We provide jet target drones to gunnery and missile ranges, and our engineering section builds and maintains its own field equipment.
We need a recoverable jet target drone with a trailer-mounted launch rail, and a work ladder for the crew.

1. Volume: five sets a year, each with one launcher, one drone and one ladder.
2. Launch: drones of up to 200 kg leave at 50 m/s, at an angle that we can set from 8 to 15°. Our launch pads are 20 m long.
3. Turnround: the launcher is ready for the next drone within 5 minutes.
4. Flight: 150 m/s, turns of 5 g at take-off mass, and at least 40 litres of fuel. The drone comes down by parachute and flies again.
5. Payload: our 180 mm radar reflector lens with its M12 stud, and our 4.2 kg miss-distance pod under the body, changed from outside.
6. Storage: made ready for the store, the drone fits a rack bay 4.5 m long and 1.5 m wide.
7. Road: packed, no more than 8 m long with the drawbar, 2.55 m wide and 4 m high; towed mass up to 6,500 kg; 80 km/h.
8. Towing vehicle: hook for a 76 mm NATO ring, two-line air brakes at 8.5 bar, 24 V lamps.
9. Environment: -25 °C, snow and uneven ground.
10. Safety: a loss of power must not release a drone. There is a stop at the launcher and another with the operator, and either makes the launcher safe.
11. Price aim: 600,000 euro a set.
12. The maker is a general fabrication and machining firm. It has suppliers for castings, forgings, mouldings, composites, rubber, printed parts, gears, springs, heat treatment, coating, hydraulics and electronics.

---

## Fifty metres a second on a 20 m pad

A 200 kg drone and a carriage of about 88 kg (estimate) need 0.5 × 288 × 50² = 360 kJ. The rail must also hold the carriage, its braking distance and a run-out, and still fold to 8 m with the drawbar.

| Choice | Option | Result |
|---|---|---|
| Energy | Rocket booster | An explosive is used up at every shot |
| | Air cylinder acting directly | Its stroke alone is over 11 m and can't fold |
| | **Short air cylinder with ropes** | Fits under one section |
| Rail | Two sections of 5.5 m | About 5.7 m of powered run, 22 g on average |
| | Two sections of 8.25 m | Longer than 8 m before the drawbar is added |
| | **Three sections of 5.5 m** | 11.2 m of powered run, 11.4 g on average |
| Rope ratio | 6 to 1 | Barrel 2.5 m, slide 0.97 m and travel 2.3 m exceed the 4.52 m between thrust beams |
| | **12 to 1** | 1.36 + 0.97 + 1.15 = 3.48 m; the damper fits in the rest |

## Air, ropes and sheaves

The cylinder has a 220 mm bore and works at 145 bar: 38,000 mm² × 14.5 MPa = 551 kN, or 46 kN at the carriage. Its 1,150 mm stroke becomes 13.8 m. The damper takes the last 220 mm, so 930 mm are powered.

A 55 l receiver and two 18 l bottles stay open to the cylinder. Without heat exchange, 91 l expanding by 35 l gives about 406 kJ. That leaves 46 kJ for sheaves, ropes, slide, climb and friction, which is thin. The relief valve at 160 bar leaves some reserve. At the usual 2% a sheave, the twelve falls lose about 12%, or 49 kJ, so at 145 bar the speed is missed. The air receiver must be larger, which can give up to 551 kN × 0.93 m = 512 kJ; its girth has to be worked out, since the cabinet leaves it no more length, and it adds weight and work for the damper. Near the end, 29 kN × 50 m/s is about 1.5 MW, so the energy must be stored; the diesel pack has 15 kW.

The 14 mm fibre rope carries 250 kN against 46 kN. All 24 sheaves are alike, with a pitch diameter of 280 mm, twenty times the rope's. At 50 m/s the fastest turn at 3,400 rpm; their needle bearings allow 5,000.

## Stopping and cocking

The carriage brings 110 kJ to the damper, and the air adds about 75 kJ while it still pushes. The damper takes 250 kJ; the rest is for slide, sheaves and ropes. With the larger air receiver and 160 bar the air can add up to 38,000 mm² × 16 MPa × 0.22 m = 134 kJ. That leaves them 6 kJ at most, so the damper must be sized again, within its present length. An empty carriage at full pressure would bring far more, so empty shots are made at 50 bar or less: 38,000 mm² × 5 MPa × 1.15 m = 219 kJ at most. A laser switch on the rear section looks up at the drone's belly, 0.77 m above it. When it sees none, the controller blocks the release above 50 bar.

Two rams of 140 mm bore push the slide back with 2 × 308 = 616 kN at 200 bar. At 10 mm/s this takes 115 s.

## A lock that needs power to open

The jaw holds the carriage pin 80 mm above its pivot; its tail is 110 mm below. The links therefore carry 46 × 80/110 = 33 kN. They rest 1.6° past centre, so the pull keeps them shut. Lifting the knee takes 2 × 33 × sin 1.6° = 1.8 kN before friction; the 32 mm release cylinder gives 16 kN. The hook is 25 mm wide with a 15 mm radius, which gives about 2,800 MPa of contact pressure against the 40 mm pin. So it is hardened to 54 HRC and ground.

## Beam and trailer

The spines are boxes of 5 mm plate, 200 mm wide and 318 mm deep; the outer two deepen to 698 mm at the folds. The fold pins lie 595 mm apart in height: the front section's weight, 595 kg × 9.81 × 2.75 m = 16 kN m, puts 27 kN on the pair at each height. An M16 bolt draws each fold shut, so that the locking pins go in unloaded. Two steel ties of 100 × 12 mm under the drive share its 551 kN with the spine, and limit bending when it is cocked.

| Motion | Needed | Available |
|---|---|---|
| Elevation | about 100 kN m (middle and front sections, estimated masses) | 2 × 157 kN × 0.54 m = 170 kN m, with the beam level |
| Rear leg at 15° | 18 kN m (rear section, carriage and drone, all on the foot) | 157 kN × 0.17 m = 27 kN m with a 100 mm bore; 80 mm would give 17 kN m and leave the rest to the rear fold |
| Aileron, 20° at 50 m/s | about 1.2 N m | 3 N m |

Tower struts lead the recoil into the chassis. Stays prop each jack's foot once the trailer is level.

## Pushing the drone without bending it

Two forks, 372 mm apart, push a 32 mm trunnion across the belly with up to 15 kN each; a socket pushes the tail boom's end. At 160 bar each fork's push grows to 15 × 160 / 145 = 16.6 kN, which bends the trunnion with 16.6 kN × 99 mm / 3,217 mm³ = 511 MPa, against 750. The frames must still be checked for it. The forks are open in front, so the drone leaves when the carriage brakes. Two 3 mm brass pins hold it against 1 kN of jet thrust: 2 × 7.1 mm² × 230 MPa = 3.3 kN.

## Airframe

The 48 l fuel bladder is 227 mm across; with frames and longerons round it, the body becomes 296 mm. The lens fits in the nose.

Sheet metal would need forming tools for every double curve. Glass cloth in epoxy needs one mould for each shape, and gives smooth shells of 2 to 2.1 mm. Three moulded stringers stiffen each wing skin. The 7075 front spar is 15 × 43 mm where the steel bar through the body ends. At 6 g and 200 kg an estimated 1,520 N m / 4,620 mm³ gives 330 MPa there, and about 380 MPa beside the nearest rib's slot, without the skin's help.

The wings slide onto that bar and a tube. One M6 screw holds each, with a plug for its servo. The tailplanes stay on.

## Pieces for five sets a year

The price aim rules out tools for the steelwork: it is cut from stock and welded. Cylinders, axle, jacks, engine and avionics are bought.

| Family | Material | Process and what it asks |
|---|---|---|
| Chassis, beam, lock cheeks | S355 | Sawn or laser-cut, welded; pivot holes reamed after welding |
| Rails | S355 guide channel | Sawn, drilled; dowelled at the folds to meet within 0.3 mm |
| Pins, jaw, links | 42CrMo4 | Turned or laser-cut; the catch faces hardened and ground |
| Sheaves | 6061-T6 | Turned; groove true to the bearing seat |
| Carriage, cradle | 6061-T6 | Sawn and laser-cut in the T4 temper, welded, then aged to T6 |
| Shells, skins | Epoxy with eight plies of E-glass twill | Laid up, filled under vacuum; split into halves |
| Front spars | 7075-T6 | Milled, with slots for the ribs; laser-cutting can crack the edges |
| Trailing edges, flaps | 6063-T6 | Two extruded sections serve wing and tail |
| Tips, fairings, hatches | PA12 | Printed from powder; no moulds |

## Lines and interlock

Hoses loop round the rear fold and run on in steel pipes to leg and lock. Both stop buttons act on two relays that feed every valve. Without power the air vents and the lock stays shut. Release also needs two keys and the launch button. In the drone, each branch has its own fuse.

## Assembly and service

Chassis, running gear and deck units come first. The middle section is built with its drive and pinned to the towers; then the outer sections follow, the rear one with the carriage in its rails, and after them leg, cradle and ropes. The drone is built round its frames, tank and engine. Servos come out through hatches. With the nose off and two screws out, the parachute lifts out; once the equipment rack and the filler neck are off too, the bladder comes out forward.

## Check against the brief

| Need | Verdict |
|---|---|
| 200 kg at 50 m/s | Missed at 145 bar with this air receiver; to be tested with the larger one |
| 8 to 15°; 20 m pad | Met: 16.7 m long; at 15° the leg bears the rear section alone, with 27 kN m against 18 |
| 5 minutes | Met at 145 bar: 115 s to cock, about 60 s to withdraw the rams |
| 150 m/s | To be tested; the servos then hold only about 5°. Whether that steers it, and the drag against 1 kN of thrust, are to be calculated first |
| 5 g | To be tested; the wing's steel bar has an estimated 720 MPa at 6 g and 200 kg, against 750, without the M6 hole in its top; the sum must be redone with it, and the bar made thicker or of stronger steel if it fails |
| 40 l; parachute | Met, 48 l; recovery to be tested |
| Lens and pod | Met: the 180 mm lens sits on its M12 stud in the 296 mm nose; pod bolted from outside with four M6 |
| Rack bay | Met: 3.98 × 1.19 m with the wings off, in 4.5 × 1.5 m; the wings, 1.45 m long, fit on edge beside the nose |
| Road size | Met: 7.2 m long, 2.43 m over the marker lamps, 3.40 m high with the cradle on, against 8, 2.55 and 4 m |
| 6,500 kg | To be weighed: the budget is 5,110 kg for the set, but the pieces suggest 5,745 kg for the launcher, before the larger air receiver and the new damper; the gantry travels in the towing vehicle |
| 80 km/h | Missed: tyres of this size carry about 2,800 kg each, and the axle's rating needs 6,000 / 2 = 3,000 kg. Its 6,000 kg is also close to the estimated mass. The weight on axle and towing eye has to be worked out with the added parts, then the axle and its tyres, which may take another size; after that the trailer is to be tested on the road |
| Hitch, brakes, lamps | Met: a 76 mm NATO ring and two coupling heads at 8.5 bar; the lamps' lead ends in the 12-pole NATO plug to STANAG 4007, and an adapter to the seven-pole ISO 1185 socket is in the box |
| Cold, snow, ground | To be tested; the foot can be staked. The recoil of 46 kN exceeds the launcher's grip, about 5,745 kg × 9.81 × 0.5 = 28 kN on firm ground and less on snow, so anchors for the trailer have to be worked out |
| Power loss, two stops | Met by the circuit; to be proved on the first set |
| Work ladder | Its platform, 0.80 m up, brings the forks to 1.4 m above the crew's feet; the load it bears is still to be calculated and tested |
| 600,000 euro | Not costed; stock steelwork, identical sheaves and bought cylinders serve it, but suppliers' quotes must be added up before release |

Other trade-offs:
- At 50 m/s a 165 kg drone needs a lift coefficient of about 0.76, and a 200 kg one 0.92. That is close to the stall of a thin symmetrical section, so the wing's greatest lift must be known before a flight; if it falls short, wing area or launch speed must grow.
- As welded, with about 115 MPa beside the seams, the walls of carriage and cradle bear 14 g. The first instant could reach 46 kN / 288 kg = 16 g before losses, and 50.7 kN / 288 kg = 18 g at the relief valve's pressure, which asks for 115 × 18 / 14 = 148 MPa. Thicker walls would cost launch energy, so both are welded in the T4 temper and aged to T6 afterwards. About 200 MPa is expected beside the seams; a sample welded and aged with the first set has to prove it. Braking isn't in this sum and must be added: 50² / (2 × 2.64 m) = 473 m/s², or 48 g on the empty carriage before the ropes stretch.
- At 160 bar the return rams have only about 1% in hand, which seals and ropes use up. If the shot needs that pressure, the rams must get a larger bore, or the air be topped up after cocking.
- The drone rests on forks about 2.2 m up, too high to lift 200 kg by hand. So the set comes with an aluminium gantry and a 500 kg chain hoist; it stands astride the rear section, with 3 m between its legs and 3.6 m under its beam. On uneven ground each leg is set to its own length, on a base plate, until the beam is level. A lifting beam holds the drone in three slings: one on each end of the trunnion, close to the body, and one round the front joint ring. The gantry is cleared away before the wings go on and the lock's safety pin is drawn.
- The trailer doesn't fit a 20 ft container: its drawbar is welded on, and its rails stand 2.30 m high when level, against a door of 2.28 m.

The model that follows is still without the larger air receiver, the new damper, and an axle and tyres that suit the final mass. We can't release it until these and the sums still open above are settled. The gantry with its hoist, lifting beam and slings, and the lamps' plug and adapter, are bought and not drawn.

design.py (build123d, millimetres) builds the pieces and their assembly, and ends with product, the parts list, where each made piece names the folder of its shop programs. Its other words: bodies: what moves as one, the first standing still; joins: how the copies of a body hold; joints: a tree, each at 0 in the pose drawn; stops: copies that meet at the end of a range; loops: pins that close a linkage; couples: gears, screws, belts and cables; followers: pushed along until they touch; springs: their two ends; cables: drawn only; order: each copy with the way it comes from, and how far; show: about six seconds of the product at work; bends: pressed aside as the other moves; carries: the load of its use; yearly: how many are made in a year; spec: the ratings, loads, sizes and flows of such a product; drives: what moves each axis; tools: tool points with their payload. Part 1 of 6:

FILE: design.py
"""Jet target drone on a trailer-mounted pneumatic catapult, with its work ladder."""
import functools
import math
from contextlib import contextmanager

from build123d import *


X, Y, Z = Vector(1, 0, 0), Vector(0, 1, 0), Vector(0, 0, 1)
SIDES = (1, -1)

# ---- Beam. Its frame: y along the track from the rear fold, z = 0 on top of the rails.
ELEVATION, FOLD_HEIGHT, SECTION = 9, 2250, 5500
BEAM = Pos(0, 0, FOLD_HEIGHT) * Rot(ELEVATION, 0, 0)
FRONT = BEAM * Pos(0, SECTION, 0) * Rot(0, 0, 180)  # the front fold is the rear one turned round
SPINE, WEB, TOP, BOTTOM, DEEP = 100, 5, -162, -480, -860  # half width, plate, and levels
FLANGE, FLANGE_X, THICK, WEB_RIB_Z, BLOCK_END = 15, 170, 20, -345, 620
REAR_BOX, REAR_HAUNCH, FRONT_BOX, FRONT_HAUNCH = 4600, 2000, 4960, 2800
RAIL_X, RAIL_H, RAIL_W, RAIL_WALL = 150, 150, 50, 10
BRACKET_T, BRACKET_W, RAIL_BOLTS, RAIL_DOWEL = 12, 90, (-42, -115), 8
STATIONS = [90 + 665 * k for k in range(9)]
END_STATIONS = (STATIONS[0], STATIONS[-1])
PIN, PIN_PLAY, BUSH, EYE, EAR, EAR_GAP, EAR_RISE, EAR_R = 30, 0.06, 36, 25, 15, 13, 70, 45
HINGE_X, HINGE_LEVELS, DRAW_BOLT, TIP_REST_Y = 300, (-215, -810), (145, -290), 50
PIVOT, TOWER_X, STRUT_X = (250, DEEP), 260, 400
PIVOT_GAP = EYE / 2 + 2  # each side of a tower's lug has 2 of room, for the plate's thickness and the welded spans
PIPE_D, PIPE_WALL, PIPE_BEND, PIPE_X = 16, 2, 32, 123
PIPE_LEVELS = [-240 - 36 * k for k in range(6)]
PIPE_CLAMPS, PIPE_STARTS, CLAMP_BOLTS = (-380, -980, -1870, -2750, -3700, -4540), (-340, -285), (-212, -448)

# ---- Launch drive
DRIVE_Z, FALLS, STROKE, ROPE = -660, 12, 1150, 14
LAUNCH_PULL = 46000
SHEAVE_R, SHEAVE_D, SHEAVE_W, SHEAVE_PITCH, AXLE, RACE, BEARING_D = 140, 296, 30, 32.2, 80, 90, 110
BLOCK_Y, BLOCK_T, THRUST_Y, THRUST, THRUST_X = 172, 15, 410, 160, 470
TIE_Z, TIE_H, TIE_T, TIE_START, TIE_PINS = -900, 100, 12, 120, (180, 270)
SLIDE_Y, SLIDE_AXLE, SLIDE_HALF, SLIDE_BAR, CROSSHEAD = 3150, 228, 486, 100, 150
GUIDE_X, GUIDE_D, GUIDE_TUBE, GUIDE_SEAT, GUIDE_SPAN = 200, 50, 72, 58, (1805, 3650)
RAM_X, RAM_D, RAM_L, CYLINDER_L, DAMPER_D, DAMPER_L, DAMPING = 330, 180, 1360, 1360, 200, 950, 220
ROD_BORES, ROD_PLUG = {"lift": 76, "leg": 47, "launch": 55, "return": 76}, 30  # the piston rods are tubes, plugged at their outer ends
FOOT_BOLTS, CYLINDER_BOLTS = (110, 38), (160, 38)
RECEIVER, RECEIVER_D, RECEIVER_L, RECEIVER_ARMS, RECEIVER_BOLTS = (580, 760, -885), 270, 1200, (1050, 1650), [(-165, 23), (-165, -23)]
AIR_PORT, AIR_MAIN_X, AIR_MAIN_DROP, AIR_ELBOW = 140, 225, 158, 80
ACCUMULATORS, ACCUMULATOR_X, SHELF = [1970 + 535 * k for k in range(5)], 190, BOTTOM + 22
OIL_MAIN, OIL_MAIN_D = (295, -505), 55  # bore 38: each of the two carries 16 l/s at 14 m/s
SEAT_GRIP, ROLLER_GRIP, HUB_GRIP = 0.03, 0.02, 0.02  # the bearings have C4 clearance, and keep some of it at -30 C
END_SHEAVE_Z, END_SHEAVE_REACH, FORK_BACK = -235, 250, 180
TENSION = (-200, 10)  # an end sheave takes up 420 of rope; the pull stretches the launch rope by 230
SNUB = {"rear": 50, "tip": 0}  # when the braking snatches the return rope taut, its sheave runs so much further, into a buffer

# ---- Launch lock
CHEEK_X, CHEEK = 32, 12
JAW, JAW_T, JAW_REACH, JAW_TAIL, LINK, LINK_T, LINK_PIN, CATCH_PIN = (-5295, -140), 25, 80, 110, 105, 8, 20, 40
PAST_CENTRE, TOGGLE_SWING = 1.6, 75
TAIL, KNEE, ANCHOR = [(JAW[0] - k * LINK * math.cos(math.radians(PAST_CENTRE)), JAW[1] - JAW_TAIL - k % 2 * LINK * math.sin(math.radians(PAST_CENTRE))) for k in range(3)]
RELEASE, LOCK_END, LOCK_FACE = (KNEE[0], -460), -5540, -REAR_BOX - 2 * FLANGE
LOCK_BOLTS = [(s * 127, z) for s in SIDES for z in (-192, -340, -450)]
BUFFER_X, BUFFER_Z, BUFFER_L, STRIKER_T, STRIKER_BOLT_X, VALVE_Z = 52, 45, 100, 20, 25, -380
HOME_SENSOR, SENSOR_GAP, SENSOR_L, JUNCTION, SAFETY, SAFETY_D, SAFETY_PULL = -5345, 3, 45, (-5420, -370), (-5442, -220), 16, 120

# ---- Rear leg
LEG_PIVOT_Y, LEG_RAM_Y, FOOT_Y, LASHING_Y, PAD, LEG_SWING = -2920, -3805, -4475, -2630, 12, 18

# ---- Carriage and cradle
CARRIAGE_X, CARRIAGE_T, CARRIAGE_REAR, CARRIAGE_FRONT, BEARERS = 75, 15, -5280, -3530, (-5250, -4680, -4110)
ROLLERS, ROLLER_D, GUIDE_PADS, ROPE_PINS = (-5150, -3600), RAIL_H - 2 * RAIL_WALL - 0.8, (-5020, -3790), (-4480, -4260)
CRADLE_X, HOOP, HOOP_Y, HOOP_TOP, HOOP_KNEE, SILL, POST_Y, POST_TOP = 186, 60, -5560, 1085, 530, (90, 210), -4085, 560
PUSH_BOLTS = [(x, y) for x in (-48, 0, 48) for y in (-34.5, 34.5)]

# ---- Trailer, in the product's frame
WIDTH, CHASSIS_Z, DECK, MEMBER_X, REAR_MEMBER, FRONT_MEMBER = 2270, 760, 860, 838, 310, 5000
AXLE_Y, TYRE_D, TYRE_W, TRACK, STUD_CIRCLE = 2620, 800, 229, 1020, 205
JACK_X, JACKS, JACK_FACE, JACK_BOLTS, STAY_LOW, STAY_HIGH = 900, (250, FRONT_MEMBER), 850, (62, 60), 110, 500
STAY_X, JACK_LIFT, JACK_REACH, BRIDGE_Z, GUARD_TOP = 958, 270, 150, 480, DECK + 15
MARKER_Y, MARKER_CAP, BRAKE_Y, BRAKE_Z, BRAKE_BOLTS, BRAKE_HEADS = 4820, 8, 5250, DECK + 12, (290, 22), (60, 135)
OUTRIGGERS, SKIDS, SKID_SPAN, SKID_TOP, STRUT_FOOT = (1450, 3170, 3800), (530, 820), (1410, 4420), 940, 900
LAMP_Y, LAMP_Z, LAMP_HALF, LAMP_X, LAMP_LEAD, PLATE_X, DRAWBAR_END = 160, 815, 960, 715, 440, 110, 6950
CABINET_X, CABINET_Y, CABINET_H, CABINET_FLOOR = (480, 1000), (2120, 3400), 495, 6
PACK_Y, TANK_Y, GUARD_STAYS, GUARD_BOLTS = (2020, 4340), (1500, 1860), (-150, 150), (930, 1090)
STRAP_T, STRAP_OUT = 8, 20  # the feet of the units on the skids, and how far their bolts stand beyond each end
PACK_HOLE, PACK_SLOT = 10, 16  # ISO 273 coarse for M8; the slots in the rear foot take up 4 each way
LADDER = Pos(885, -4160, 0) * Rot(0, 0, 4)
LADDER_H, LADDER_TOP, LADDER_FOOT, RUNG_PITCH = 800, (175, 480), (232, 860), 285

# ---- Aircraft. Its frame: y forward along the body's axis from the exhaust.
CRAFT = BEAM * Pos(0, -5390, 709) * Rot(3, 0, 0)
BODY_R, BODY_L, NOSE_L, SHELL, SKIN, BOND, SEAM = 148, 3850, 380, 2.1, 2, 0.1, 0.16
BANDS, BAND, SPIGOT, RING_BORE, RING_SCREWS = (1025, 2770), 80, 30, 266, 139
RING_RECESS = (290, 74)  # diameter and width, inside a joint ring's band
FRAME_R, FRAMES, FRAME_T, RISER_EYE = BODY_R - SHELL - BOND, (1204, 1830, 2394), 6, BODY_R + 11
COWL = [(-20, 86), (150, 115), (400, 138), (650, 146), (900, BODY_R)]  # y, radius
SCOOP = [(230, 40, 100, 2.2), (400, 75, 200, 2.4), (600, 92, 262, 2.6), (780, 95, 278, 2.6), (1010, 92, 256, 2.6)]  # y, half width, depth, fullness
BELLY = [(1100, 55, 125, 2.5), (1170, 105, 172, 3.5), (1250, 133, 208, 5), (1400, 141, 240, 7), (1600, 141, 250, 7), (1950, 141, 250, 7), (2150, 136, 232, 4.5), (2400, 124, 188, 3), (2680, 100, 134, 2.2)]
BOOM_AXIS = Pos(0, 0, 275) * Rot(-1.5, 0, 0)
BOOM = [(-120, 23), (100, 43), (500, 62), (900, 67), (1400, 65), (1650, 56), (1755, 35), (1795, 0)]  # y, radius
BOOM_END, BOOM_TUBE, PYLON_WEB, PYLON_SCREWS = -100, 40, (1265, 1555), (1285, 1335, 1485, 1535)
BOOM_KEEL = [(400, 8), (PYLON_WEB[0], 30)]  # y, depth under the boom's tube
FIN = [(270, -62, 950, 18), (695, -5, 180, 9)]  # z, trailing edge, leading edge, half thickness
BLADE_NOSE, BLADE_END = 6, 4.5  # edge radii of fin and pylon
FIN_WEBS, FIN_WEB_SPAN = (1 / 3, 2 / 3), (340, 675)  # shares of the chord, and z from and to
FIN_BLUNT = 3  # the cap's swept nose ends in a land instead of a feather edge
PYLON = [(130, 1180, 1630, 25), (235, 1190, 1690, 25)]
TRUNNION, TRUNNION_D, CHUTE_Y, CHUTE_D, POD_Y = (1255, -150), 32, 2565, 170, 1900
WING_AT, DROOP, TAIL_HINGE = (0, 1380, -178), 27, 75
WING = [(137, 540, 28), (1560, 160, 10)]  # span, chord ahead of the hinge line, half thickness inside the skin
TAILPLANE = [(80, 340, 16), (640, 70, 7)]
WING_RIBS, TAIL_RIBS, WING_TUBES, TAIL_TUBES = (WING[0][0], 500, 1080), (TAILPLANE[0][0], 215, 130), [(310, 35), (130, 20)], [(60, 12), (190, 20)]  # ribs: root, stub, servo
FORMERS, FORMER_T, STUB_RIB_T, SPAR_LINE = (320, 690, 885, 1320), 3, 12, 0.23
WING_SPAR, TAIL_SPAR, HATCH_D, HATCH_SCREWS = (15, 20), (6, 12), 110, (105, 170)  # a spar's thickness, and the height of its ribs' tenons
TAIL_SKIN = SKIN + 0.1  # its mould's gap stays over the least that the resin fills
WING_STRINGERS = [(105, 180, 1040), (180, 180, 1040), (255, 180, 840)]  # y, and the span from and to; they keep the skins from buckling
STRINGER_T, STRINGER_H, STRINGER_DRAFT, STRINGER_RUNOUT, STRINGER_GAP = 4, 10, 2, 40, 0.5
FLAP_CHORD, FLAP_R, HINGE_GAP, SPAR, TIP = 80, 7, 9, 15, 24
SERVO_Y, SERVO_L, SERVO_SCREWS, HORN, HORN_T, RIB_T = 130, 45, (-12, 32), 35, 4, 6
PUSHROD_T, LINK_SCREW = 3, 4
ENGINE_Y, ENGINE_BOLTS, RACK_T = 850, 84, 8

EDGE_BREAK = 0.3  # on cut edges that a hand meets: milled or tumbled, and brushed by hand where no machine takes the piece
S355, SHAFT, SHEET, FOAM = "structural steel S355", "hardened shaft steel", "steel DC01", "foam"
ALLOY = "alloy steel 42CrMo4"
ALU, PROFILE, STAINLESS, BRONZE, ACETAL, NYLON = "aluminium 6061-T6", "aluminium 6063-T6", "stainless steel 304", "phosphor bronze", "acetal (POM)", "PA12"
# Shells and skins are GFRP laminate: dry glass cloth is laid in the mould, infused with epoxy under vacuum and post-cured for 130 C.
# They are bonded to each other and to the etched, primed spars, ribs and frames with toughened epoxy paste.
LAMINATE = "cast epoxy"
CLOTH, PLY, PLY_ANGLES = "E-glass twill 300 g/m2", 0.25, (45, 0)  # the plies alternate, mirrored about the wall's middle
GREEN, DARK, OLIVE, RED, BRIGHT, ZINC = "#6f7f78 paint", "#26322c paint", "#4d5638 paint", "#c8403c paint", "aluminium", "zinc steel"


# ======== Sketches and features ========

def outline(*corners):
    """A face through corners (x, y), or (x, y, radius) where the corner is rounded."""
    points, runs = [Vector(*c[:2]) for c in corners], []
    for k, (p, corner) in enumerate(zip(points, corners)):
        if len(corner) == 2:
            runs.append([p])
            continue
        u, v = (points[k - 1] - p).normalized(), (points[(k + 1) % len(points)] - p).normalized()
        half, r = math.acos(u.dot(v)) / 2, corner[2]
        runs.append([p + u * (r / math.tan(half)), p + (u + v).normalized() * (r / math.sin(half) - r), p + v * (r / math.tan(half))])
    edges = []
    for run, after in zip(runs, runs[1:] + runs[:1]):
        if len(run) == 3:
            edges.append(Edge.make_three_point_arc(*run))
        if (after[0] - run[-1]).length > 1e-6:
            edges.append(Edge.make_line(run[-1], after[0]))
    return Face(Wire(edges))


def oblong(x0, x1, y0, y1, r=0):
    return outline(*[(x, y, r) if r else (x, y) for x, y in ((x0, y0), (x1, y0), (x1, y1), (x0, y1))])


def disc(d, x=0, y=0):
    return Face(Wire.make_circle(d / 2, Plane((x, y, 0))))


def four(x, y, about=(0, 0)):
    return [(about[0] + i * x, about[1] + j * y) for i in SIDES for j in SIDES]


def polar(r, *angles):
    return [(r * math.cos(math.radians(a)), r * math.sin(math.radians(a))) for a in angles]


def plate(sketch, thickness, z=0):
    extrude(Pos(0, 0, z) * sketch, thickness, dir=Z)


def window(*sketches):
    for sketch in sketches:
        extrude(sketch, 300, dir=Z, both=True, mode=Mode.SUBTRACT)


def holes(d, *points):
    with Locations(*points):
        Hole(d / 2)


def boss(d, length, at=(0, 0, 0), along=Z, mode=Mode.ADD):
    with Locations(Plane(at, z_dir=along)):
        Cylinder(d / 2, length, align=(Align.CENTER, Align.CENTER, Align.MIN), mode=mode)


def drill(d, depth, along, *points):
    for at in points:
        boss(d, depth, at, along, Mode.SUBTRACT)


def block(x0, x1, y0, y1, z0, z1, r=0, mode=Mode.ADD):
    extrude(Pos(0, 0, z0) * oblong(x0, x1, y0, y1, r), z1 - z0, dir=Z, mode=mode)


def turn(*corners):
    """Revolves corners (radius, z) about Z."""
    revolve(Plane.XZ * outline(*corners), Axis.Z)


def sleeve(outside, bore, length, edge=0.5, z=0):
    """A ring with a lead-in on every edge."""
    a, b, top = bore / 2, outside / 2, z + length
    turn((a + edge, z), (b - edge, z), (b, z + edge), (b, top - edge), (b - edge, top), (a + edge, top), (a, top - edge), (a, z + edge))


def steel_box(w, h, wall):
    return {"type": "box", "w": w, "h": h, "wall": wall, "r": 2 * wall}


def alloy_box(w, h, wall):
    return {"type": "box", "w": w, "h": h, "wall": wall, "r": 0}


def flat_bar(w, h):
    return {"type": "rect", "w": w, "h": h, "r": 0}


def round_bar(d, wall=0):
    return {"type": "tube", "d": d, "wall": wall} if wall else {"type": "round", "d": d}


def stock_face(stock):
    kind, w, h, t, r, d = (stock.get(key, 0) for key in ("type", "w", "h", "wall", "r", "d"))
    if kind == "angle":
        return outline((0, 0), (w, 0), (w, t), (t, t), (t, h), (0, h))
    if kind == "channel":
        return outline((-w / 2, 0), (w / 2, 0), (w / 2, h), (w / 2 - t, h), (w / 2 - t, t), (t - w / 2, t), (t - w / 2, h), (-w / 2, h))
    face = disc(d) if d else oblong(-w / 2, w / 2, -h / 2, h / 2, r)
    if t:
        face -= disc(d - 2 * t) if d else oblong(t - w / 2, w / 2 - t, t - h / 2, h / 2 - t, max(r - t, 0))
    return face


class Member:
    """A length of stock from a to b, its width along `across`; cuts are the normals of mitred ends."""

    def __init__(self, stock, a, b, across=X, cuts=(None, None)):
        run = Vector(b) - Vector(a)
        way = run.normalized()
        self.stock, self.length = stock, run.length
        plane = Plane(a, x_dir=across - way * across.dot(way), z_dir=way)
        self.place = plane.location
        normals = [way if n is None else n * math.copysign(1, n.dot(way)) for n in cuts]
        self.cuts = [Vector(n.dot(plane.x_dir), n.dot(plane.y_dir), n.dot(way)) for n in normals]


def length_of(stock, length, z=0):
    plate(stock_face(stock), length, z)


def mitred(member):
    length_of(member.stock, member.length + 600, -300)
    split(bisect_by=Plane((0, 0, 0), z_dir=member.cuts[0]), keep=Keep.TOP)
    split(bisect_by=Plane((0, 0, member.length), z_dir=member.cuts[1]), keep=Keep.BOTTOM)


def bent_line(points, radius):
    """A centre line through points, with one bend radius."""
    points, edges = [Vector(p) for p in points], []
    start = points[0]
    for a, p, b in zip(points, points[1:], points[2:]):
        u, v = (a - p).normalized(), (b - p).normalized()
        half = math.acos(u.dot(v)) / 2
        first, last = p + u * (radius / math.tan(half)), p + v * (radius / math.tan(half))
        edges += [Edge.make_line(start, first), Edge.make_three_point_arc(first, p + (u + v).normalized() * (radius / math.sin(half) - radius), last)]
        start = last
    return Wire([*edges, Edge.make_line(start, points[-1])])


# ======== The list of pieces ========

PIECES = {}
PITCH = {3: 0.5, 4: 0.7, 5: 0.8, 6: 1, 8: 1.25, 10: 1.5, 12: 1.75, 16: 2, 20: 2.5, 24: 3}


def title(make):
    return make.__name__[5:].replace("_", " ").capitalize()


def made(material, finish, **more):
    def listed(make):
        PIECES[title(make)] = {"folder": make.__name__[5:], "material": material, "finish": finish, **more}
        return make
    return listed


def laid_up(wall):
    return made(LAMINATE, RED, reinforcement=f"GFRP laminate, {wall / PLY:.0f} plies of {CLOTH}")


def bought(name, finish, grams, material="steel", **more):
    def listed(make):
        PIECES[title(make)] = {"bought": name, "finish": finish, "material": material, "grams": grams, **more}
        return make
    return listed


def threads(d, depth, along, *points, male=False, pitch=None):
    return [{"male": male, "d": d, "pitch": pitch or PITCH[d], "from": list(p), "to": list(Vector(p) + along * depth)} for p in points]


# ======== Standard parts; screws in tapped holes go in with threadlocker ========

HEXAGON = {6: (10, 4, 5.2), 8: (13, 5.3, 6.8), 10: (16, 6.4, 8.4), 12: (18, 7.5, 10.8), 16: (24, 10, 14.8), 20: (30, 12.5, 18), 24: (36, 15, 21.5)}  # flats, head, nut
CAP_HEAD = {3: (5.5, 2.5), 4: (7, 3), 5: (8.5, 4), 6: (10, 5), 8: (13, 6), 10: (16, 8)}  # across, key
LOCKNUT = {16: 19.1, 24: 27.1}  # ISO 7040: height with the insert
WASHER = {8: (8.4, 16, 1.6)}  # ISO 7089: bore, outside, thickness


def make_bolt(d, length):
    with BuildPart() as p:
        with BuildSketch():
            RegularPolygon(HEXAGON[d][0] / 2, 6, major_radius=False)
        extrude(amount=HEXAGON[d][1])
        boss(d, length, along=-Z)
    return p.part


def make_screw(d, length):
    with BuildPart() as p:
        boss(CAP_HEAD[d][0], d)
        boss(d, length, along=-Z)
        with BuildSketch(Plane.XY.offset(d)):
            RegularPolygon(CAP_HEAD[d][1] / 2, 6, major_radius=False)
        extrude(amount=-d / 2, mode=Mode.SUBTRACT)
    return p.part


def make_button(d, length):
    with BuildPart() as p:
        turn((0, -length), (d / 2, -length), (d / 2, 0), (0.95 * d, 0), (0.75 * d, 0.55 * d, d / 2), (0, 0.55 * d))
        with BuildSketch(Plane.XY.offset(d)):
            RegularPolygon(0.3 * d, 6, major_radius=False)
        extrude(amount=-0.8 * d, mode=Mode.SUBTRACT)
    return p.part


def shoulder_screw(d, grip, thread, reach):
    with BuildPart() as p:
        turn((0, 0.7 * d), (0.8 * d, 0.7 * d, d / 16), (0.8 * d, 0), (d / 2, 0), (d / 2, -grip), (thread / 2, -grip), (thread / 2, -grip - reach), (0, -grip - reach))
        with BuildSketch(Plane.XY.offset(d)):
            RegularPolygon(d / 4, 6, major_radius=False)
        extrude(amount=-0.7 * d, mode=Mode.SUBTRACT)
    return p.part


def make_nut(d):
    with BuildPart() as p:
        with BuildSketch():
            RegularPolygon(HEXAGON[d][0] / 2, 6, major_radius=False)
        extrude(amount=HEXAGON[d][2])
        holes(d, (0, 0))
    return p.part


def make_washer(d):
    bore, outside, thickness = WASHER[d]
    with BuildPart() as p:
        plate(disc(outside), thickness)
        holes(bore, (0, 0))
    return p.part


def make_locknut(d):
    with BuildPart() as p:
        with BuildSketch():
            RegularPolygon(HEXAGON[d][0] / 2, 6, major_radius=False)
        extrude(amount=HEXAGON[d][2])
        turn((0, HEXAGON[d][2]), (0.7 * d, HEXAGON[d][2]), (0.6 * d, LOCKNUT[d]), (0, LOCKNUT[d]))
        holes(d, (0, 0))
    return p.part


def panel_nut(d):
    with BuildPart() as p:
        with BuildSketch():
            RegularPolygon(d / 2 + 3, 6, major_radius=False)
        extrude(amount=6)
        holes(d, (0, 0))
    return p.part


def grommet(hole, panel):
    r = hole / 2
    with BuildPart() as p:
        turn((r - 3, -2), (r, -2), (r + 1, 0), (r, 0), (r, panel), (r + 3, panel), (r + 3, panel + 2), (r - 3, panel + 2))
    return p.part


NIPPLE, BUTTON_NIPPLE, NIPPLE_PITCH = 10, 16, {10: 1, 16: 1.5}


@bought("grease nipple DIN 71412 A, M10 x 1", ZINC, 6, threads=threads(NIPPLE, 5.5, -Z, (0, 0, 0), male=True, pitch=1))
def make_grease_nipple():
    with BuildPart() as p:
        with BuildSketch():
            RegularPolygon(5.5, 6, major_radius=False)
        extrude(amount=3)
        turn((0, -5.5), (NIPPLE / 2, -5.5), (NIPPLE / 2, 3), (2.4, 4), (2.4, 6), (3.25, 7.5), (2, 10), (0, 10))
        holes(2, (0, 0))
    return p.part


@bought("button head grease nipple DIN 3404, M16 x 1.5", ZINC, 25, threads=threads(BUTTON_NIPPLE, 7, -Z, (0, 0, 0), male=True, pitch=1.5))
def make_button_nipple():
    with BuildPart() as p:
        with BuildSketch():
            RegularPolygon(11, 6, major_radius=False)
        extrude(amount=5)
        turn((0, -7), (BUTTON_NIPPLE / 2, -7), (BUTTON_NIPPLE / 2, 8), (11, 8), (11, 13, 2), (0, 13))
        holes(3, (0, 0))
    return p.part


def ball_lock_pin(d, grip):
    r = d / 2 - 0.05
    with BuildPart() as p:
        turn((0, 32), (5, 32), (5, 28), (r + 8, 28, 3), (r + 8, 20), (r + 2, 14), (r + 2, 6), (r + 6, 4), (r + 6, 0), (r, 0), (r, -grip - 10), (r - 2, -grip - 14), (0, -grip - 14))
    return p.part


# ======== Pins and bushes ========

PIN_HEAD, LOCKING_HEAD, PIN_LIFT = 10, (44, 30), 47
PINS = {  # diameter, grip, thread
    "Clevis pin": (PIN, 2 * (EAR_GAP + EAR), 24),
    "Pivot pin": (PIN, 2 * (PIVOT_GAP + EAR), 24),
    "Cheek pin": (PIN, 2 * (CHEEK_X + CHEEK) + 0.5, 24),
    "Jaw pin": (PIN, 2 * (CHEEK_X + CHEEK), 24),
    "Toggle pin": (LINK_PIN, 2 * (CHEEK_X + CHEEK), 16),
    "Carriage pin": (CATCH_PIN, 2 * (CARRIAGE_X + CARRIAGE_T), 24),
    "Roller pin": (PIN, 51, 24),
    "Tie pin": (PIN, BLOCK_T + TIE_T - 0.5, 24),
    "Block axle": (AXLE, 2 * (SPINE + BLOCK_T), 24),
}
GREASED = {"Block axle": "Button nipple", "Cheek pin": "Grease nipple", "Jaw pin": "Grease nipple"}


def headed_pin(d, grip, thread, washer=0):
    """In a fork, the nut seats on the shoulder and can't pinch it."""
    r, m, pitch = (d - PIN_PLAY) / 2, thread / 2, PITCH[thread]
    head, end, root = d / 2 + 6, -grip - washer - LOCKNUT[thread] - 1.5 * pitch, m - 0.7 * pitch
    with BuildPart() as p:
        turn((0, PIN_HEAD), (head - 1, PIN_HEAD), (head, PIN_HEAD - 1), (head, 0), (r, 0), (r, 1 - grip), (r - 1, -grip), (root, -grip), (root, -grip - 5), (m, -grip - 5), (m, end + 2), (m - 2, end), (0, end))
    return p.part


@made(ALLOY, ZINC)
def make_clevis_pin():
    return headed_pin(*PINS["Clevis pin"])


@made(ALLOY, ZINC)
def make_pivot_pin():
    return headed_pin(*PINS["Pivot pin"])


def grease_ways(d, nipple, *depths):
    """From a nipple in a pin's head to cross holes, so far under the head."""
    drill(nipple, PIN_HEAD, -Z, (0, 0, PIN_HEAD))
    drill(nipple - NIPPLE_PITCH[nipple], PIN_HEAD + max(depths) + 3, -Z, (0, 0, PIN_HEAD))
    drill(3, d / 2, -Y, *[(0, d / 2, -depth) for depth in depths])


def greased_pin(d, grip, thread):
    with BuildPart() as p:
        add(headed_pin(d, grip, thread))
        grease_ways(d, NIPPLE, grip / 2)
    return p.part


@made(ALLOY, ZINC)
def make_cheek_pin():
    """An end sheave's pin, which slides in the cheeks' slots."""
    return greased_pin(*PINS["Cheek pin"])


@made(ALLOY, ZINC)
def make_jaw_pin():
    return greased_pin(*PINS["Jaw pin"])


@made(ALLOY, ZINC)
def make_tie_pin():
    return headed_pin(*PINS["Tie pin"])


@made(ALLOY, ZINC)
def make_toggle_pin():
    return headed_pin(*PINS["Toggle pin"])


@made(ALLOY, "blackened steel")
def make_carriage_pin():
    return headed_pin(*PINS["Carriage pin"])


@made(ALLOY, ZINC)
def make_roller_pin():
    return headed_pin(*PINS["Roller pin"])


@made(ALLOY, ZINC)
def make_block_axle():
    """Its cross holes grease bearings and thrust discs in turn."""
    with BuildPart() as p:
        add(headed_pin(*PINS["Block axle"], washer=6))
        grease_ways(AXLE, BUTTON_NIPPLE, *[SPINE + BLOCK_T + k * SHEAVE_PITCH / 2 for k in range(-5, 6)])
    return p.part


@made(S355, ZINC)
def make_axle_washer():
    with BuildPart() as p:
        plate(disc(AXLE + 14), 6)
        holes(25, (0, 0))
    return p.part


@made(ALLOY, ZINC)
def make_locking_pin():
    """Its cone draws the fold shut and lines the rails up."""
    r, end, head, top = (PIN - PIN_PLAY) / 2, -2 * (EAR_GAP + EAR) - 6, LOCKING_HEAD[0] / 2, LOCKING_HEAD[1]
    with BuildPart() as p:
        turn((0, top), (head - 1, top), (head, top - 1), (head, 0), (r, 0), (r, end + 6), (r - 3, end), (0, end))
        drill(10, 2 * head, Y, (0, -head, top / 2))
    return p.part


@bought("spring pin ISO 8752, 10 x 120", ZINC, 46)
def make_pin_handle():
    with BuildPart() as p:
        sleeve(10, 6, 120, z=-60)
    return p.part


@made(BRONZE, "bronze")
def make_pivot_bush():
    with BuildPart() as p:
        sleeve(BUSH + 0.08, PIN + 0.1, EYE)  # pressing closes the bore to size
    return p.part


@made(S355, DARK)
def make_ear():
    with BuildPart() as p:
        plate(outline((-65, -EAR_RISE), (65, -EAR_RISE), (32, 40, 36), (-32, 40, 36)), EAR)
        holes(PIN, (0, 0))
    return p.part


# ======== Trailer ========

CHASSIS, REAR_STOCK, OUTRIGGER, SKID, TOWER = steel_box(100, 200, 5), steel_box(300, 200, 5), steel_box(80, 120, 4), steel_box(60, 80, 6), steel_box(120, 120, 6)
STAY, MARKER, PLATE_POST, GUARD_STAY = steel_box(50, 50, 4), steel_box(50, 120, 3), flat_bar(30, 12), flat_bar(40, 15)
LAMP_CHANNEL = {"type": "channel", "w": 220, "h": 80, "wall": 6}
PIVOT_AT = (BEAM * Pos(0, *PIVOT)).position
RAIL_SPAN = (REAR_MEMBER + 150, FRONT_MEMBER - 50)
RAIL_DOUBLER, DOUBLER_SPAN, CROSS_STOCK, STRUT_MEMBER = flat_bar(80, 6), (1050, 3130), steel_box(100, 200, 4), steel_box(100, 200, 8)
TOWER_TOP = 1330
TOWER_BRACE = Member(steel_box(50, 50, 4), (780, 0, DECK), (TOWER_X + 60, 0, 1210), Y, (Z, X))
TOWER_STRUT = Member(steel_box(100, 50, 4), (0, PIVOT_AT.Y + 60, TOWER_TOP - 70), (0, OUTRIGGERS[0] - 50, DECK - 48), X, (Y, Y))
DRAWBAR = Member(steel_box(CHASSIS["h"], 80, 4), (STRUT_X, FRONT_MEMBER + 50, 0), (48, DRAWBAR_END, 0), Z, (Y, Y))  # its flanges run on into those of the chassis
STAY_L, STAY_SHORT, STAY_LONG = [math.hypot(OUTRIGGERS[0] - JACKS[0], STAY_HIGH - STAY_LOW - lift) for lift in (0, JACK_LIFT + 10, -JACK_REACH - 5)]
STAY_PIN, STAY_GRIP, STAY_END, STAY_TURNS = 16, 50.2, round(STAY_LONG) + 45, 28
STAY_BOLT, STAY_BOLT_L, STAY_BOLT_X = 16, 200, 12  # the eye lies inboard, close to the root of the screw that it hangs on
AXLE_BOLTS, SKID_WAYS = four(75, 90), (3, 4, 6)
SKID_HOLES = [y + s * STRAP_OUT for span in (TANK_Y, PACK_Y, CABINET_Y) for y, s in zip(span, (-1, 1))]


@made(S355, DARK)
def make_chassis_rail():
    with BuildPart() as p:
        length_of(CHASSIS, RAIL_SPAN[1] - RAIL_SPAN[0])
    return p.part


@made(S355, DARK)
def make_rail_doubler():
    """Welded on and under each chassis rail, where the beam's overhang bends it most."""
    with BuildPart() as p:
        length_of(RAIL_DOUBLER, DOUBLER_SPAN[1] - DOUBLER_SPAN[0])
    return p.part


@made(S355, DARK)
def make_rear_member():
    with BuildPart() as p:
        length_of(REAR_STOCK, 2 * MEMBER_X)
    return p.part


@made(S355, DARK)
def make_front_member():
    with BuildPart() as p:
        length_of(CHASSIS, 2 * MEMBER_X)
    return p.part


@made(S355, DARK)
def make_cross_member():
    with BuildPart() as p:
        length_of(CROSS_STOCK, 2 * STRUT_X - CHASSIS["w"])
    return p.part


@made(S355, DARK)
def make_strut_member():
    """The cross member whose wall bears the tower struts' thrust."""
    with BuildPart() as p:
        length_of(STRUT_MEMBER, 2 * STRUT_X - CHASSIS["w"])
    return p.part


@made(S355, DARK)
def make_outrigger():
    with BuildPart() as p:
        length_of(OUTRIGGER, STAY_X - 12 - STRUT_X - CHASSIS["w"] / 2)
    return p.part


@made(S355, DARK)
def make_skid():
    with BuildPart() as p:
        length_of(SKID, SKID_SPAN[1] - SKID_SPAN[0])
        drill(8, SKID["wall"], Y, *[(0, -SKID["h"] / 2, y - SKID_SPAN[0]) for y in SKID_HOLES])
        drill(22, SKID["w"], X, *[(-SKID["w"] / 2, 10, CABINET_Y[0] + CAB_GLANDS[k][1] - SKID_SPAN[0]) for k in SKID_WAYS])  # cable ways
    return p.part


@bought("cable sleeve 22 x 16 x 60", "black rubber", 14, "rubber EPDM")
def make_skid_grommet():
    return grommet(22, SKID["w"])


def jack_plate(behind, ahead):
    with BuildPart() as p:
        plate(oblong(-behind, ahead, -108, 108, 10), JACK_FACE - MEMBER_X)
        holes(12, *four(*JACK_BOLTS))
    return p.part


@made(S355, DARK)
def make_rear_jack_plate():
    return jack_plate(90, 218)


@made(S355, DARK)
def make_front_jack_plate():
    return jack_plate(85, 85)


@made(S355, DARK)
def make_stay_lug():
    with BuildPart() as p:
        plate(outline((-46, DECK - STAY_HIGH), (-46, -88, 12), (46, -88, 12), (46, DECK - STAY_HIGH)), 12)
        holes(12, (0, 0))
    return p.part


@made(S355, DARK)
def make_stay_bridge():
    with BuildPart() as p:
        length_of(OUTRIGGER, 2 * (STAY_X - 12))
    return p.part


@made(S355, GREEN)
def make_jack_stay():
    """It runs along its slot as the jack is wound; once the trailer is level, the nut on its eye bolt is run down on the cap, so that it props the foot."""
    r = STAY_PIN / 2 + 0.1
    with BuildPart() as p:
        length_of(STAY, STAY_END + 30, -30)
        drill(2 * r, STAY["w"], X, (-STAY["w"] / 2, 0, 0))
        extrude(Plane.YZ * oblong(-r, r, STAY_SHORT - r, STAY_LONG + r, r), STAY["w"], both=True, mode=Mode.SUBTRACT)
    return p.part


@made(S355, GREEN)
def make_stay_cap():
    with BuildPart() as p:
        plate(oblong(-24, 24, -28, 28, 6), FLANGE)
        holes(STAY_BOLT + 1, (-STAY_BOLT_X, 0))
    return p.part


@bought("eye bolt DIN 444 LB, M16 x 200, 8.8", ZINC, 330, threads=threads(STAY_BOLT, STAY_BOLT_L - 24, -Z, (0, 0, STAY_BOLT_L), male=True))
def make_stay_bolt():
    """The rear stays bear the recoil, which loads the rear jacks; the front stays bear the braking, which loads the front ones."""
    with BuildPart() as p:
        boss(STAY_BOLT, STAY_BOLT_L)
        extrude(Plane.YZ * disc(2 * STAY_BOLT), 8.5, both=True)
        extrude(Plane.YZ * disc(STAY_PIN + 0.1), STAY_BOLT, both=True, mode=Mode.SUBTRACT)
    return p.part


@bought("shoulder screw ISO 7379, 16 x 50, M12", "blackened steel", 120, threads=threads(12, 18, -Z, (0, 0, -STAY_GRIP), male=True))
def make_stay_screw():
    return shoulder_screw(STAY_PIN, STAY_GRIP, 12, 18)


@made(S355, DARK)
def make_tower():
    with BuildPart() as p:
        length_of(TOWER, TOWER_TOP - DECK)
    return p.part


@made(S355, DARK)
def make_tower_cap():
    with BuildPart() as p:
        plate(oblong(-68, 68, -68, 68, 12), PAD)
        holes(12, (38, 0))  # vent
    return p.part


@made(S355, DARK)
def make_tower_lug():
    foot = TOWER_TOP + PAD - PIVOT_AT.Z
    with BuildPart() as p:
        plate(outline((-58, foot), (58, foot), (38, 42, 38), (-38, 42, 38)), EYE)
        holes(BUSH, (0, 0))
    return p.part


@made(S355, OLIVE)
def make_tower_brace():
    with BuildPart() as p:
        mitred(TOWER_BRACE)
    return p.part


@made(S355, DARK)
def make_tower_strut():
    """Takes the launch's recoil into the chassis. It is wide enough to bear on the tower's side walls."""
    with BuildPart() as p:
        mitred(TOWER_STRUT)
    return p.part


@made(S355, DARK)
def make_strut_pad():
    with BuildPart() as p:
        plate(oblong(-48, 48, -110, 110, 10), THICK)
    return p.part


@made(S355, DARK)
def make_drawbar():
    with BuildPart() as p:
        mitred(DRAWBAR)
    return p.part


@made(S355, DARK)
def make_drawbar_plate():
    with BuildPart() as p:
        plate(oblong(-100, 100, -108, BRAKE_HEADS[1] + 30, 12), THICK)
        holes(16, *four(50, 78))
        holes(22, *[(s * BRAKE_HEADS[0], BRAKE_HEADS[1]) for s in SIDES])  # M22 x 1.5
    return p.part


@bought("air brake coupling head ISO 1728 with line filter, stud M22 x 1.5", BRIGHT, 350, "aluminium", threads=threads(22, 30, -Z, (0, 0, 0), male=True, pitch=1.5))
def make_coupling_head():
    with BuildPart() as p:
        turn((0, -30), (11, -30), (11, 0), (17, 0), (17, 40), (0, 40))
        boss(64, 30, (0, -15, 62), Y)
    return p.part


BRAKE_BEARER = flat_bar(80, 12)


@made(S355, DARK)
def make_brake_bearer():
    with BuildPart() as p:
        length_of(BRAKE_BEARER, 780, -390)
        drill(10, 12, Y, *[(y, -6, x) for x, y in four(*BRAKE_BOLTS)])
    return p.part


@bought("trailer air brake kit 8.5 bar: 20 l reservoir, relay emergency valve, park and release valve", DARK, 11000)
def make_brake_kit():
    """The chambers' springs brake the trailer when it is parked, or breaks away."""
    with BuildPart() as p:
        revolve(Pos(0, 0, 135) * outline((-250, 0), (-250, 123, 60), (250, 123, 60), (250, 0)), Axis((0, 0, 135), X))
        block(-310, 310, -40, 40, 0, 6, 8)
        block(-170, 170, -30, 30, 6, 30)
        block(-70, 70, -190, -110, 80, 170, 8)
        for s in SIDES:  # the park and release knobs
            boss(30, 25, (s * 35, -160, 170))
        holes(11, *four(*BRAKE_BOLTS))
    return p.part


@bought("flanged towing eye, 76 mm NATO ring", DARK, 9000)
def make_towing_eye():  # STANAG 4101 ring
    with BuildPart() as p:
        with Locations(Pos(0, 0, 180) * Rot(90, 0, 0)):
            Torus(59, 21)
        plate(oblong(-75, 75, -98, 98, 15), 20)
        turn((0, 0), (34, 0), (18, 125), (0, 125))
        holes(17.5, *four(50, 78))
    return p.part


@made(S355, DARK)
def make_axle_pad():
    with BuildPart() as p:
        plate(oblong(-100, 100, -120, 120, 12), THICK)
        holes(16, *AXLE_BOLTS)
    return p.part


AXLE_UNIT = "braked torsion axle 6,000 kg with drum hubs, 6 x 205, and two spring-brake air chambers"
AXLE_SEAT = CHASSIS_Z - 100 - RAIL_DOUBLER["h"] - THICK - TYRE_D / 2


@bought(AXLE_UNIT, DARK, 125000)
def make_axle():
    with BuildPart() as p:
        block(-840, 840, 90, 220, 0, 130)
        for s in SIDES:
            block(s * STRUT_X - 40, s * STRUT_X + 40, -70, 200, 110, AXLE_SEAT - 10)
            block(s * STRUT_X - 100, s * STRUT_X + 100, -120, 120, AXLE_SEAT - 15, AXLE_SEAT, 12)
            drill(17.5, 15, -Z, *[(s * STRUT_X + x, y, AXLE_SEAT) for x, y in AXLE_BOLTS])
            block(s * 825 - 25, s * 825 + 25, -60, 220, -55, 110)  # swing arm
            boss(130, 150, (s * 730, -200, -60), Y)  # brake chamber
            boss(40, 110, (s * 720, -55, -40), X * s)
            boss(70, 200, (s * 840, 0, 0), X * s)
    return p.part


WHEEL_STUDS = polar(STUD_CIRCLE / 2, *range(0, 360, 60))


@bought(AXLE_UNIT, DARK, 24000, threads=threads(16, 30, -Z, *[(x, y, 0) for x, y in WHEEL_STUDS]))
def make_hub():
    with BuildPart() as p:
        turn((35.05, -169.8), (165, -169.8), (165, -40, 15), (125, -30), (125, 0), (75, 0), (70, 70, 15), (0, 70), (0, 20.2), (35.05, 20.2))
        drill(16, 30, -Z, *[(x, y, 0) for x, y in WHEEL_STUDS])
    return p.part


WHEEL_UNIT = "wheel 17.5 x 6.75 with tyre 235/75 R17.5"


@bought(WHEEL_UNIT, DARK, 21000)
def make_rim():
    with BuildPart() as p:
        turn((75.2, 0), (205, 0), (205, -80), (222, -92), (222, 92), (205, 80), (195, 12), (75.2, 12))
        holes(17.5, *WHEEL_STUDS)
        holes(36, *polar(162, *range(30, 390, 60)))
    return p.part


@bought(WHEEL_UNIT, "black rubber", 29000, "rubber NR")
def make_tyre():
    r, w = TYRE_D / 2, TYRE_W / 2
    grooves = [corner for z in (-45, 0, 45) for corner in ((r, z - 5), (r - 10, z - 4), (r - 10, z + 4), (r, z + 5))]
    with BuildPart() as p:
        turn((222, -92), (300, -w - 2, 120), (r, 8 - w, 30), *grooves, (r, w - 8, 30), (300, w + 2, 120), (222, 92))
        for s in SIDES:
            with Locations((0, 0, s * 92)), PolarLocations(r, 24, 3.75 * s + 7.5):
                Box(44, 18, 60, mode=Mode.SUBTRACT)
    return p.part


GUARD_W, GUARD_FLAT, GUARD_R, GUARD_DROP, GUARD_T = 245, 190, 290, 70, 2


@made(SHEET, GREEN)
def make_mudguard():
    a, b, low = GUARD_FLAT + GUARD_R, GUARD_FLAT + GUARD_R + GUARD_T, -GUARD_R - GUARD_DROP
    with BuildPart() as p:
        arch = outline((-b, low), (-a, low), (-a, 0, GUARD_R), (a, 0, GUARD_R), (a, low), (b, low), (b, GUARD_T, GUARD_R + GUARD_T), (-b, GUARD_T, GUARD_R + GUARD_T))
        extrude(Plane.XZ * arch, GUARD_W, dir=Y)
        holes(9, *[(y, WIDTH / 2 - x) for y in GUARD_STAYS for x in GUARD_BOLTS])
    return p.part


@made(S355, DARK)
def make_guard_stay():
    with BuildPart() as p:
        length_of(GUARD_STAY, 265)
        drill(8, 15, Y, *[(0, -7.5, x - JACK_FACE) for x in GUARD_BOLTS])
    return p.part


JACK_UNIT = "side-wind screw jack 3 t with self-locking worm, 80 square, stroke 420"


@bought(JACK_UNIT, DARK, 14000)
def make_jack():
    face = JACK_FACE - JACK_X
    with BuildPart() as p:
        block(-40, 40, -40, 40, 40 + JACK_LIFT, 1060, 8)
        block(-45, 45, -48, 48, 40 + JACK_LIFT, 345, 8)
        block(-50, 50, -55, 55, 1050, 1150, 10)
        block(face, -38, -80, 80, CHASSIS_Z - 85, CHASSIS_Z + 85)
        crank = bent_line([(45, 0, 1110), (100, 0, 1110), (100, 0, 960), (190, 0, 960)], 20)
        sweep(Plane(crank @ 0, z_dir=X) * disc(16), crank)
        block(-35.1, 35.1, -35.1, 35.1, 80, 750 + JACK_LIFT, 5, Mode.SUBTRACT)
        drill(13.5, 12, X, *[(face, y, z) for y, z in four(*JACK_BOLTS, (0, CHASSIS_Z))])
    return p.part


@bought(JACK_UNIT, DARK, 9000, threads=threads(12, 12, -X, (STAY_X - JACK_X, 0, STAY_LOW)))
def make_jack_foot():
    with BuildPart() as p:
        block(-100, 100, -100, 100, 0, 12, 25)
        block(-45, 45, -45, 45, 12, 40, 8)
        block(-35, 35, -35, 35, 40, 740, 5)
        block(STAY_X - JACK_X - 12, STAY_X - JACK_X, -28, 28, 12, STAY_LOW + 24)
        drill(12, 12, -X, (STAY_X - JACK_X, 0, STAY_LOW))
    return p.part


@made(S355, DARK)
def make_lamp_bar():
    with BuildPart() as p:
        length_of(LAMP_CHANNEL, 2 * LAMP_HALF, -LAMP_HALF)
        drill(6, 6, Y, *[(0, 0, s * LAMP_X + x) for s in SIDES for x in (-215, 215)])
        drill(16, 6, X, *[(-LAMP_CHANNEL["w"] / 2, 40, s * LAMP_LEAD) for s in SIDES])
    return p.part


@bought("cable grommet 16 x 10 for a wall of 6", "black rubber", 2, "rubber EPDM")
def make_lamp_grommet():
    return grommet(16, LAMP_CHANNEL["wall"])


@made(S355, DARK)
def make_lamp_bar_end():
    with BuildPart() as p:
        plate(oblong(-80, 0, -110, 110, 3), 10)
        holes(10, (-40, -45))
    return p.part


@bought("rear lamp cluster 24 V 21 W, three chambers", "#8c2a22 plastic", 900, "PC")
def make_lamp_cluster():
    with BuildPart() as p:
        plate(oblong(-228, 228, -75, 75, 12), 11)
        for x in (-135, 0, 135):
            block(x - 64, x + 64, -70, 70, 10, 62, 14)
        holes(6.6, (-215, 0), (215, 0))
    return p.part


@bought("outline marker lamp on a stalk, 24 V 5 W", "black plastic", 250, "PA6", threads=threads(10, 10, -Z, (0, 0, 0), male=True))
def make_stalk_lamp():
    with BuildPart() as p:
        sweep(disc(28), bent_line([(0, 0, 0), (0, 0, 125), (70, 0, 135)], 30))
        boss(60, 44, (85, -22, 135), Y)
        boss(10, 10, along=-Z)
    return p.part


@made(S355, DARK)
def make_plate_post():
    with BuildPart() as p:
        length_of(PLATE_POST, 290)
        drill(5, 12, Y, (0, -6, 228))
    return p.part


@made("aluminium 5052-H32", "#eee8d8 paint")
def make_number_plate():
    with BuildPart() as p:
        plate(oblong(-170, 170, -62, 62, 6), 2)
        holes(5.5, (-155, 0), (155, 0))
    return p.part


@made(S355, DARK)
def make_marker_bar():
    with BuildPart() as p:
        length_of(MARKER, WIDTH - 2 * MARKER_CAP, MARKER_CAP)
    return p.part


@made(S355, DARK)
def make_marker_cap():
    with BuildPart() as p:
        plate(oblong(-25, 25, -60, 60, 6), MARKER_CAP)
        holes(10, (0, 0))
    return p.part

@bought("side marker lamp on a rubber stalk, 24 V 1 W", "black plastic", 60, "PA6", threads=threads(10, MARKER_CAP, -Z, (0, 0, 0), male=True))
def make_marker_lamp():
    with BuildPart() as p:
        turn((0, -MARKER_CAP), (5, -MARKER_CAP), (5, 0), (15, 0), (15, 10), (8, 20), (8, 55), (11, 60), (11, 80, 8), (0, 80))
    return p.part


def skid_feet(span):
    """Two cross straps that bolt a unit to a pair of skids; x runs outward from the trailer's middle."""
    for y in (-STRAP_OUT, span[1] - span[0] + STRAP_OUT):
        block(SKIDS[0] - 30, SKIDS[1] + 30, y - 22, y + 22, 0, STRAP_T)
        holes(9, *[(x, y) for x in SKIDS])


@bought("diesel power pack 15 kW: oil pump 200 bar, compressor 160 bar, alternator 24 V 55 A, run solenoid", OLIVE, 520000)
def make_power_pack():
    length = PACK_Y[1] - PACK_Y[0]
    with BuildPart() as p:
        block(485, 1050, 0, length, 0, 900)
        fillet(p.edges().group_by(Axis.Z)[-1] + p.edges().filter_by(Axis.Z), 45)
        block(485, 725, 0, length, 640, 900, mode=Mode.SUBTRACT)  # the folded front section lies here
        for k in range(3):  # doors with louvres
            y = 90 + k * 725
            block(1046, 1050, y, y + 690, 90, 800, mode=Mode.SUBTRACT)
            for z in range(480, 760, 60):
                block(1030, 1050, y + 90, y + 600, z, z + 24, mode=Mode.SUBTRACT)
        skid_feet(PACK_Y)
        holes(PACK_HOLE, *[(x, -STRAP_OUT) for x in SKIDS])
        with BuildSketch(), Locations(*[(x, length + STRAP_OUT) for x in SKIDS]):
            SlotOverall(PACK_SLOT, PACK_HOLE, rotation=90)
        extrude(amount=STRAP_T, mode=Mode.SUBTRACT)
    return p.part


@bought("hydraulic tank 30 l with filter, on its pedestal", "#a39450 paint", 38000)
def make_oil_tank():
    length = TANK_Y[1] - TANK_Y[0]
    with BuildPart() as p:
        block(735, 1075, 0, length, 150, 380)
        fillet(p.edges(), 25)
        block(700, 850, 0, length, 0, 180)
        boss(70, 30, (900, 180, 380))
        boss(90, 150, (960, 120, 10))
        skid_feet(TANK_Y)
    return p.part


@bought("valve bank 24 V: lift, leg, return and air charge sections with relief valves and pressure senders; its air vent opens without power, or by a hand lever", DARK, 26000)
def make_valve_bank():
    with BuildPart() as p:
        block(500, 720, 0, TANK_Y[1] - TANK_Y[0], 0, 60)
        for y in (60, 140, 220, 300):
            block(570, 650, y - 28, y + 28, 60, 115)
            boss(44, 200, (510, y, 88), X)
        sweep(Plane((610, 300, 115)) * disc(12), bent_line([(610, 300, 115), (610, 300, 150), (800, 300, 150)], 20))  # the vent's lever
        skid_feet(TANK_Y)
    return p.part


# ---- Control cabinet; its frame has x outward and y forward from the inner rear corner, z = 0 on the floor plate
CAB_W, CAB_L, CAB_T = CABINET_X[1] - CABINET_X[0], CABINET_Y[1] - CABINET_Y[0], 2
DOORS, DOOR_SCREWS = (CAB_L / 4 + 5, 3 * CAB_L / 4 - 5), [(u, v) for u in (-280, 0, 280) for v in (-205, 0, 205) if u or v]
CAB_UNITS = {"Launcher battery": (250, 1020, 190), "Controller": (250, 560, 130)}  # x, y, half distance of the screws
CAB_BOARD, CAB_GLANDS, ROOF_UNITS = (380, 220), [(130, 60 + 45 * k) for k in range(7)], [(130, 90), (420, 90)]
ROOF_SCREWS = [*four(CAB_W / 2 - 50, CAB_L / 2 - CAB_T - 15, (CAB_W / 2, CAB_L / 2)), (CAB_T + 20, CAB_L / 2), (CAB_W - 20, CAB_L / 2)]
FLOOR_BOLTS = [(x - CABINET_X[0], y) for x in SKIDS for y in (-STRAP_OUT, CAB_L + STRAP_OUT)]
BREATHER = (CAB_L / 2, CABINET_H - 65)
GASKET, GASKET_GAP = 3, 2  # closed-cell foam, squeezed by a third
BOARD, BOARD_SCREWS, BOARD_T, BOARD_RISE = (150, 100), [*four(70, 45), (0, 45), (0, -45)], 1.6, 10


@made(S355, DARK)
def make_cabinet_floor():
    with BuildPart() as p:
        plate(oblong(-6, CAB_W + 10, -40, CAB_L + 40, 8), CABINET_FLOOR)
        holes(9, *FLOOR_BOLTS)
        holes(6, *[(x, y + s * half) for x, y, half in CAB_UNITS.values() for s in SIDES])
        holes(3, *[(CAB_BOARD[0] + x, CAB_BOARD[1] + y) for x, y in BOARD_SCREWS])
        holes(20, *CAB_GLANDS)  # M20 x 1.5
    return p.part


@bought("cable gland M20 x 1.5 for cables of 5 to 13", "grey plastic", 12, "PA6", threads=threads(20, 8, -Z, (0, 0, 0), male=True, pitch=1.5))
def make_cable_gland():
    with BuildPart() as p:
        with BuildSketch():
            RegularPolygon(12, 6, major_radius=False)
        extrude(amount=5)
        turn((0, -8), (10, -8), (10, 8), (12, 8), (12, 28, 4), (0, 28))
        holes(13, (0, 0))
    return p.part


@made(SHEET, DARK)
def make_cabinet_wall():
    """The back with both ends bent up from it."""
    t = CAB_T
    with BuildPart() as p:
        section = outline((0, CAB_W), (0, 0, 2 * t), (CAB_L, 0, 2 * t), (CAB_L, CAB_W), (CAB_L - t, CAB_W), (CAB_L - t, t, t), (t, t, t), (t, CAB_W))
        extrude(Plane.XZ * section, CABINET_H, dir=Y)
    return p.part


@made(S355, DARK)
def make_cabinet_front():
    with BuildPart() as p:
        plate(oblong(0, CAB_L, 0, CABINET_H), 5)
        holes(12, BREATHER)  # M12 x 1.5
        for y in DOORS:
            window(oblong(y - 262, y + 262, 60, CABINET_H - 60, 15))
            holes(5, *[(y + u, CABINET_H / 2 + v) for u, v in DOOR_SCREWS])
    return p.part


@bought("membrane vent plug M12 x 1.5", "black plastic", 3, "PA6", threads=threads(12, 7, -Z, (0, 0, 0), male=True, pitch=1.5))
def make_breather():  # lets the battery's gas out
    with BuildPart() as p:
        turn((3, -7), (6, -7), (6, 0), (8.5, 0), (8.5, 6, 2), (0, 6), (0, 3), (3, 3))
    return p.part


@made(SHEET, DARK)
def make_cabinet_roof():
    with BuildPart() as p:
        plate(oblong(-6, CAB_W + 20, -8, CAB_L + 8, 8), 3)
        holes(22.5, *ROOF_UNITS)  # IEC 60947-5-1 panel holes
        holes(5.5, *ROOF_SCREWS)
    return p.part


@made(FOAM, "black rubber")
def make_roof_gasket():
    with BuildPart() as p:
        plate(oblong(-4, CAB_W + 9, -4, CAB_L + 4, 6), GASKET)
        window(oblong(34, CAB_W - 32, 30, CAB_L - 30, 10))
        holes(6, *ROOF_SCREWS)
    return p.part


@made(FOAM, "black rubber")
def make_cover_gasket():
    with BuildPart() as p:
        plate(oblong(-294, 294, -221, 221, 12), GASKET)
        window(oblong(-265, 265, -190, 190, 15))
        holes(6, *DOOR_SCREWS)
    return p.part


@made(S355, DARK)
def make_roof_cleat():
    with BuildPart() as p:
        plate(oblong(-20, 20, -15, 15, 2), 5)
        holes(5, (0, 0))
    return p.part


@made(SHEET, DARK)
def make_cabinet_cover():
    with BuildPart() as p:
        plate(oblong(-295, 295, -222, 222, 12), CAB_T)
        holes(5.5, *DOOR_SCREWS, (-60, 110), (60, 110))
    return p.part


@bought("bow handle 120", ZINC, 110, threads=threads(5, 10, Z, (-60, 0, 0), (60, 0, 0)))
def make_handle():
    with BuildPart() as p:
        sweep(disc(12, -60), bent_line([(-60, 0, 0), (-60, 0, 40), (60, 0, 40), (60, 0, 0)], 15))
        drill(5, 10, Z, (-60, 0, 0), (60, 0, 0))
    return p.part


@bought("emergency stop button 24 V 10 A, two break contacts", "#8c2a22 plastic", 120, "PA6", threads=threads(22, 25, -Z, (0, 0, 0), male=True, pitch=1))
def make_stop_button():
    with BuildPart() as p:
        turn((0, -25), (11, -25), (11, 0), (28, 0), (28, 22), (14, 22), (14, 32), (30, 32), (30, 52, 12), (0, 52))
    return p.part


@bought("arming key switch 24 V 10 A under a weather cap", "black plastic", 140, "PA6", threads=threads(22, 25, -Z, (0, 0, 0), male=True, pitch=1))
def make_key_switch():
    with BuildPart() as p:
        turn((0, -25), (11, -25), (11, 0), (34, 0), (32, 55, 8), (0, 55))
    return p.part


@bought("panel nut M22 x 1", "brass", 10, "brass", threads=threads(22, 6, Z, (0, 0, 0), pitch=1))
def make_button_nut():
    return panel_nut(22)


def cased_unit(half, width, height, screw, foot=4):
    """A case with a mounting ear at each end, `half` from the middle along y, and a keyed socket on top."""
    with BuildPart() as p:
        block(-width / 2, width / 2, 12 - half, half - 12, 0, height, 8)
        block(-15, 15, -half - 9, half + 9, 0, foot, 4)
        block(-14, 14, -10, 10, height, height + 8, 3)
        holes(screw * 1.1, (0, -half), (0, half))
    return p.part


@bought("AGM battery 24 V 55 Ah in its tray, with 30 A fuse", "black plastic", 34000, "PP")
def make_launcher_battery():
    return cased_unit(CAB_UNITS["Launcher battery"][2], 260, 220, 6)


@bought("mobile controller 24 V 10 W, 16 inputs and 12 valve outputs of 3 A in two groups, fed apart", "grey plastic", 1400, "PA6")
def make_controller():
    return cased_unit(CAB_UNITS["Controller"][2], 200, 50, 6)


@bought("remote control box 24 V with firing key, launch button and two-channel stop button", DARK, 1800, "PA6")
def make_remote_control():  # stowed
    return cased_unit((SKIDS[1] - SKIDS[0]) / 2, 110, 80, 8)


def bare_board():
    with BuildPart() as p:
        plate(oblong(-BOARD[0] / 2, BOARD[0] / 2, -BOARD[1] / 2, BOARD[1] / 2), BOARD_T)
        holes(3.2, *BOARD_SCREWS)
    return p.part


@made("FR4", "green plastic")
def make_interlock_board():
    return bare_board()
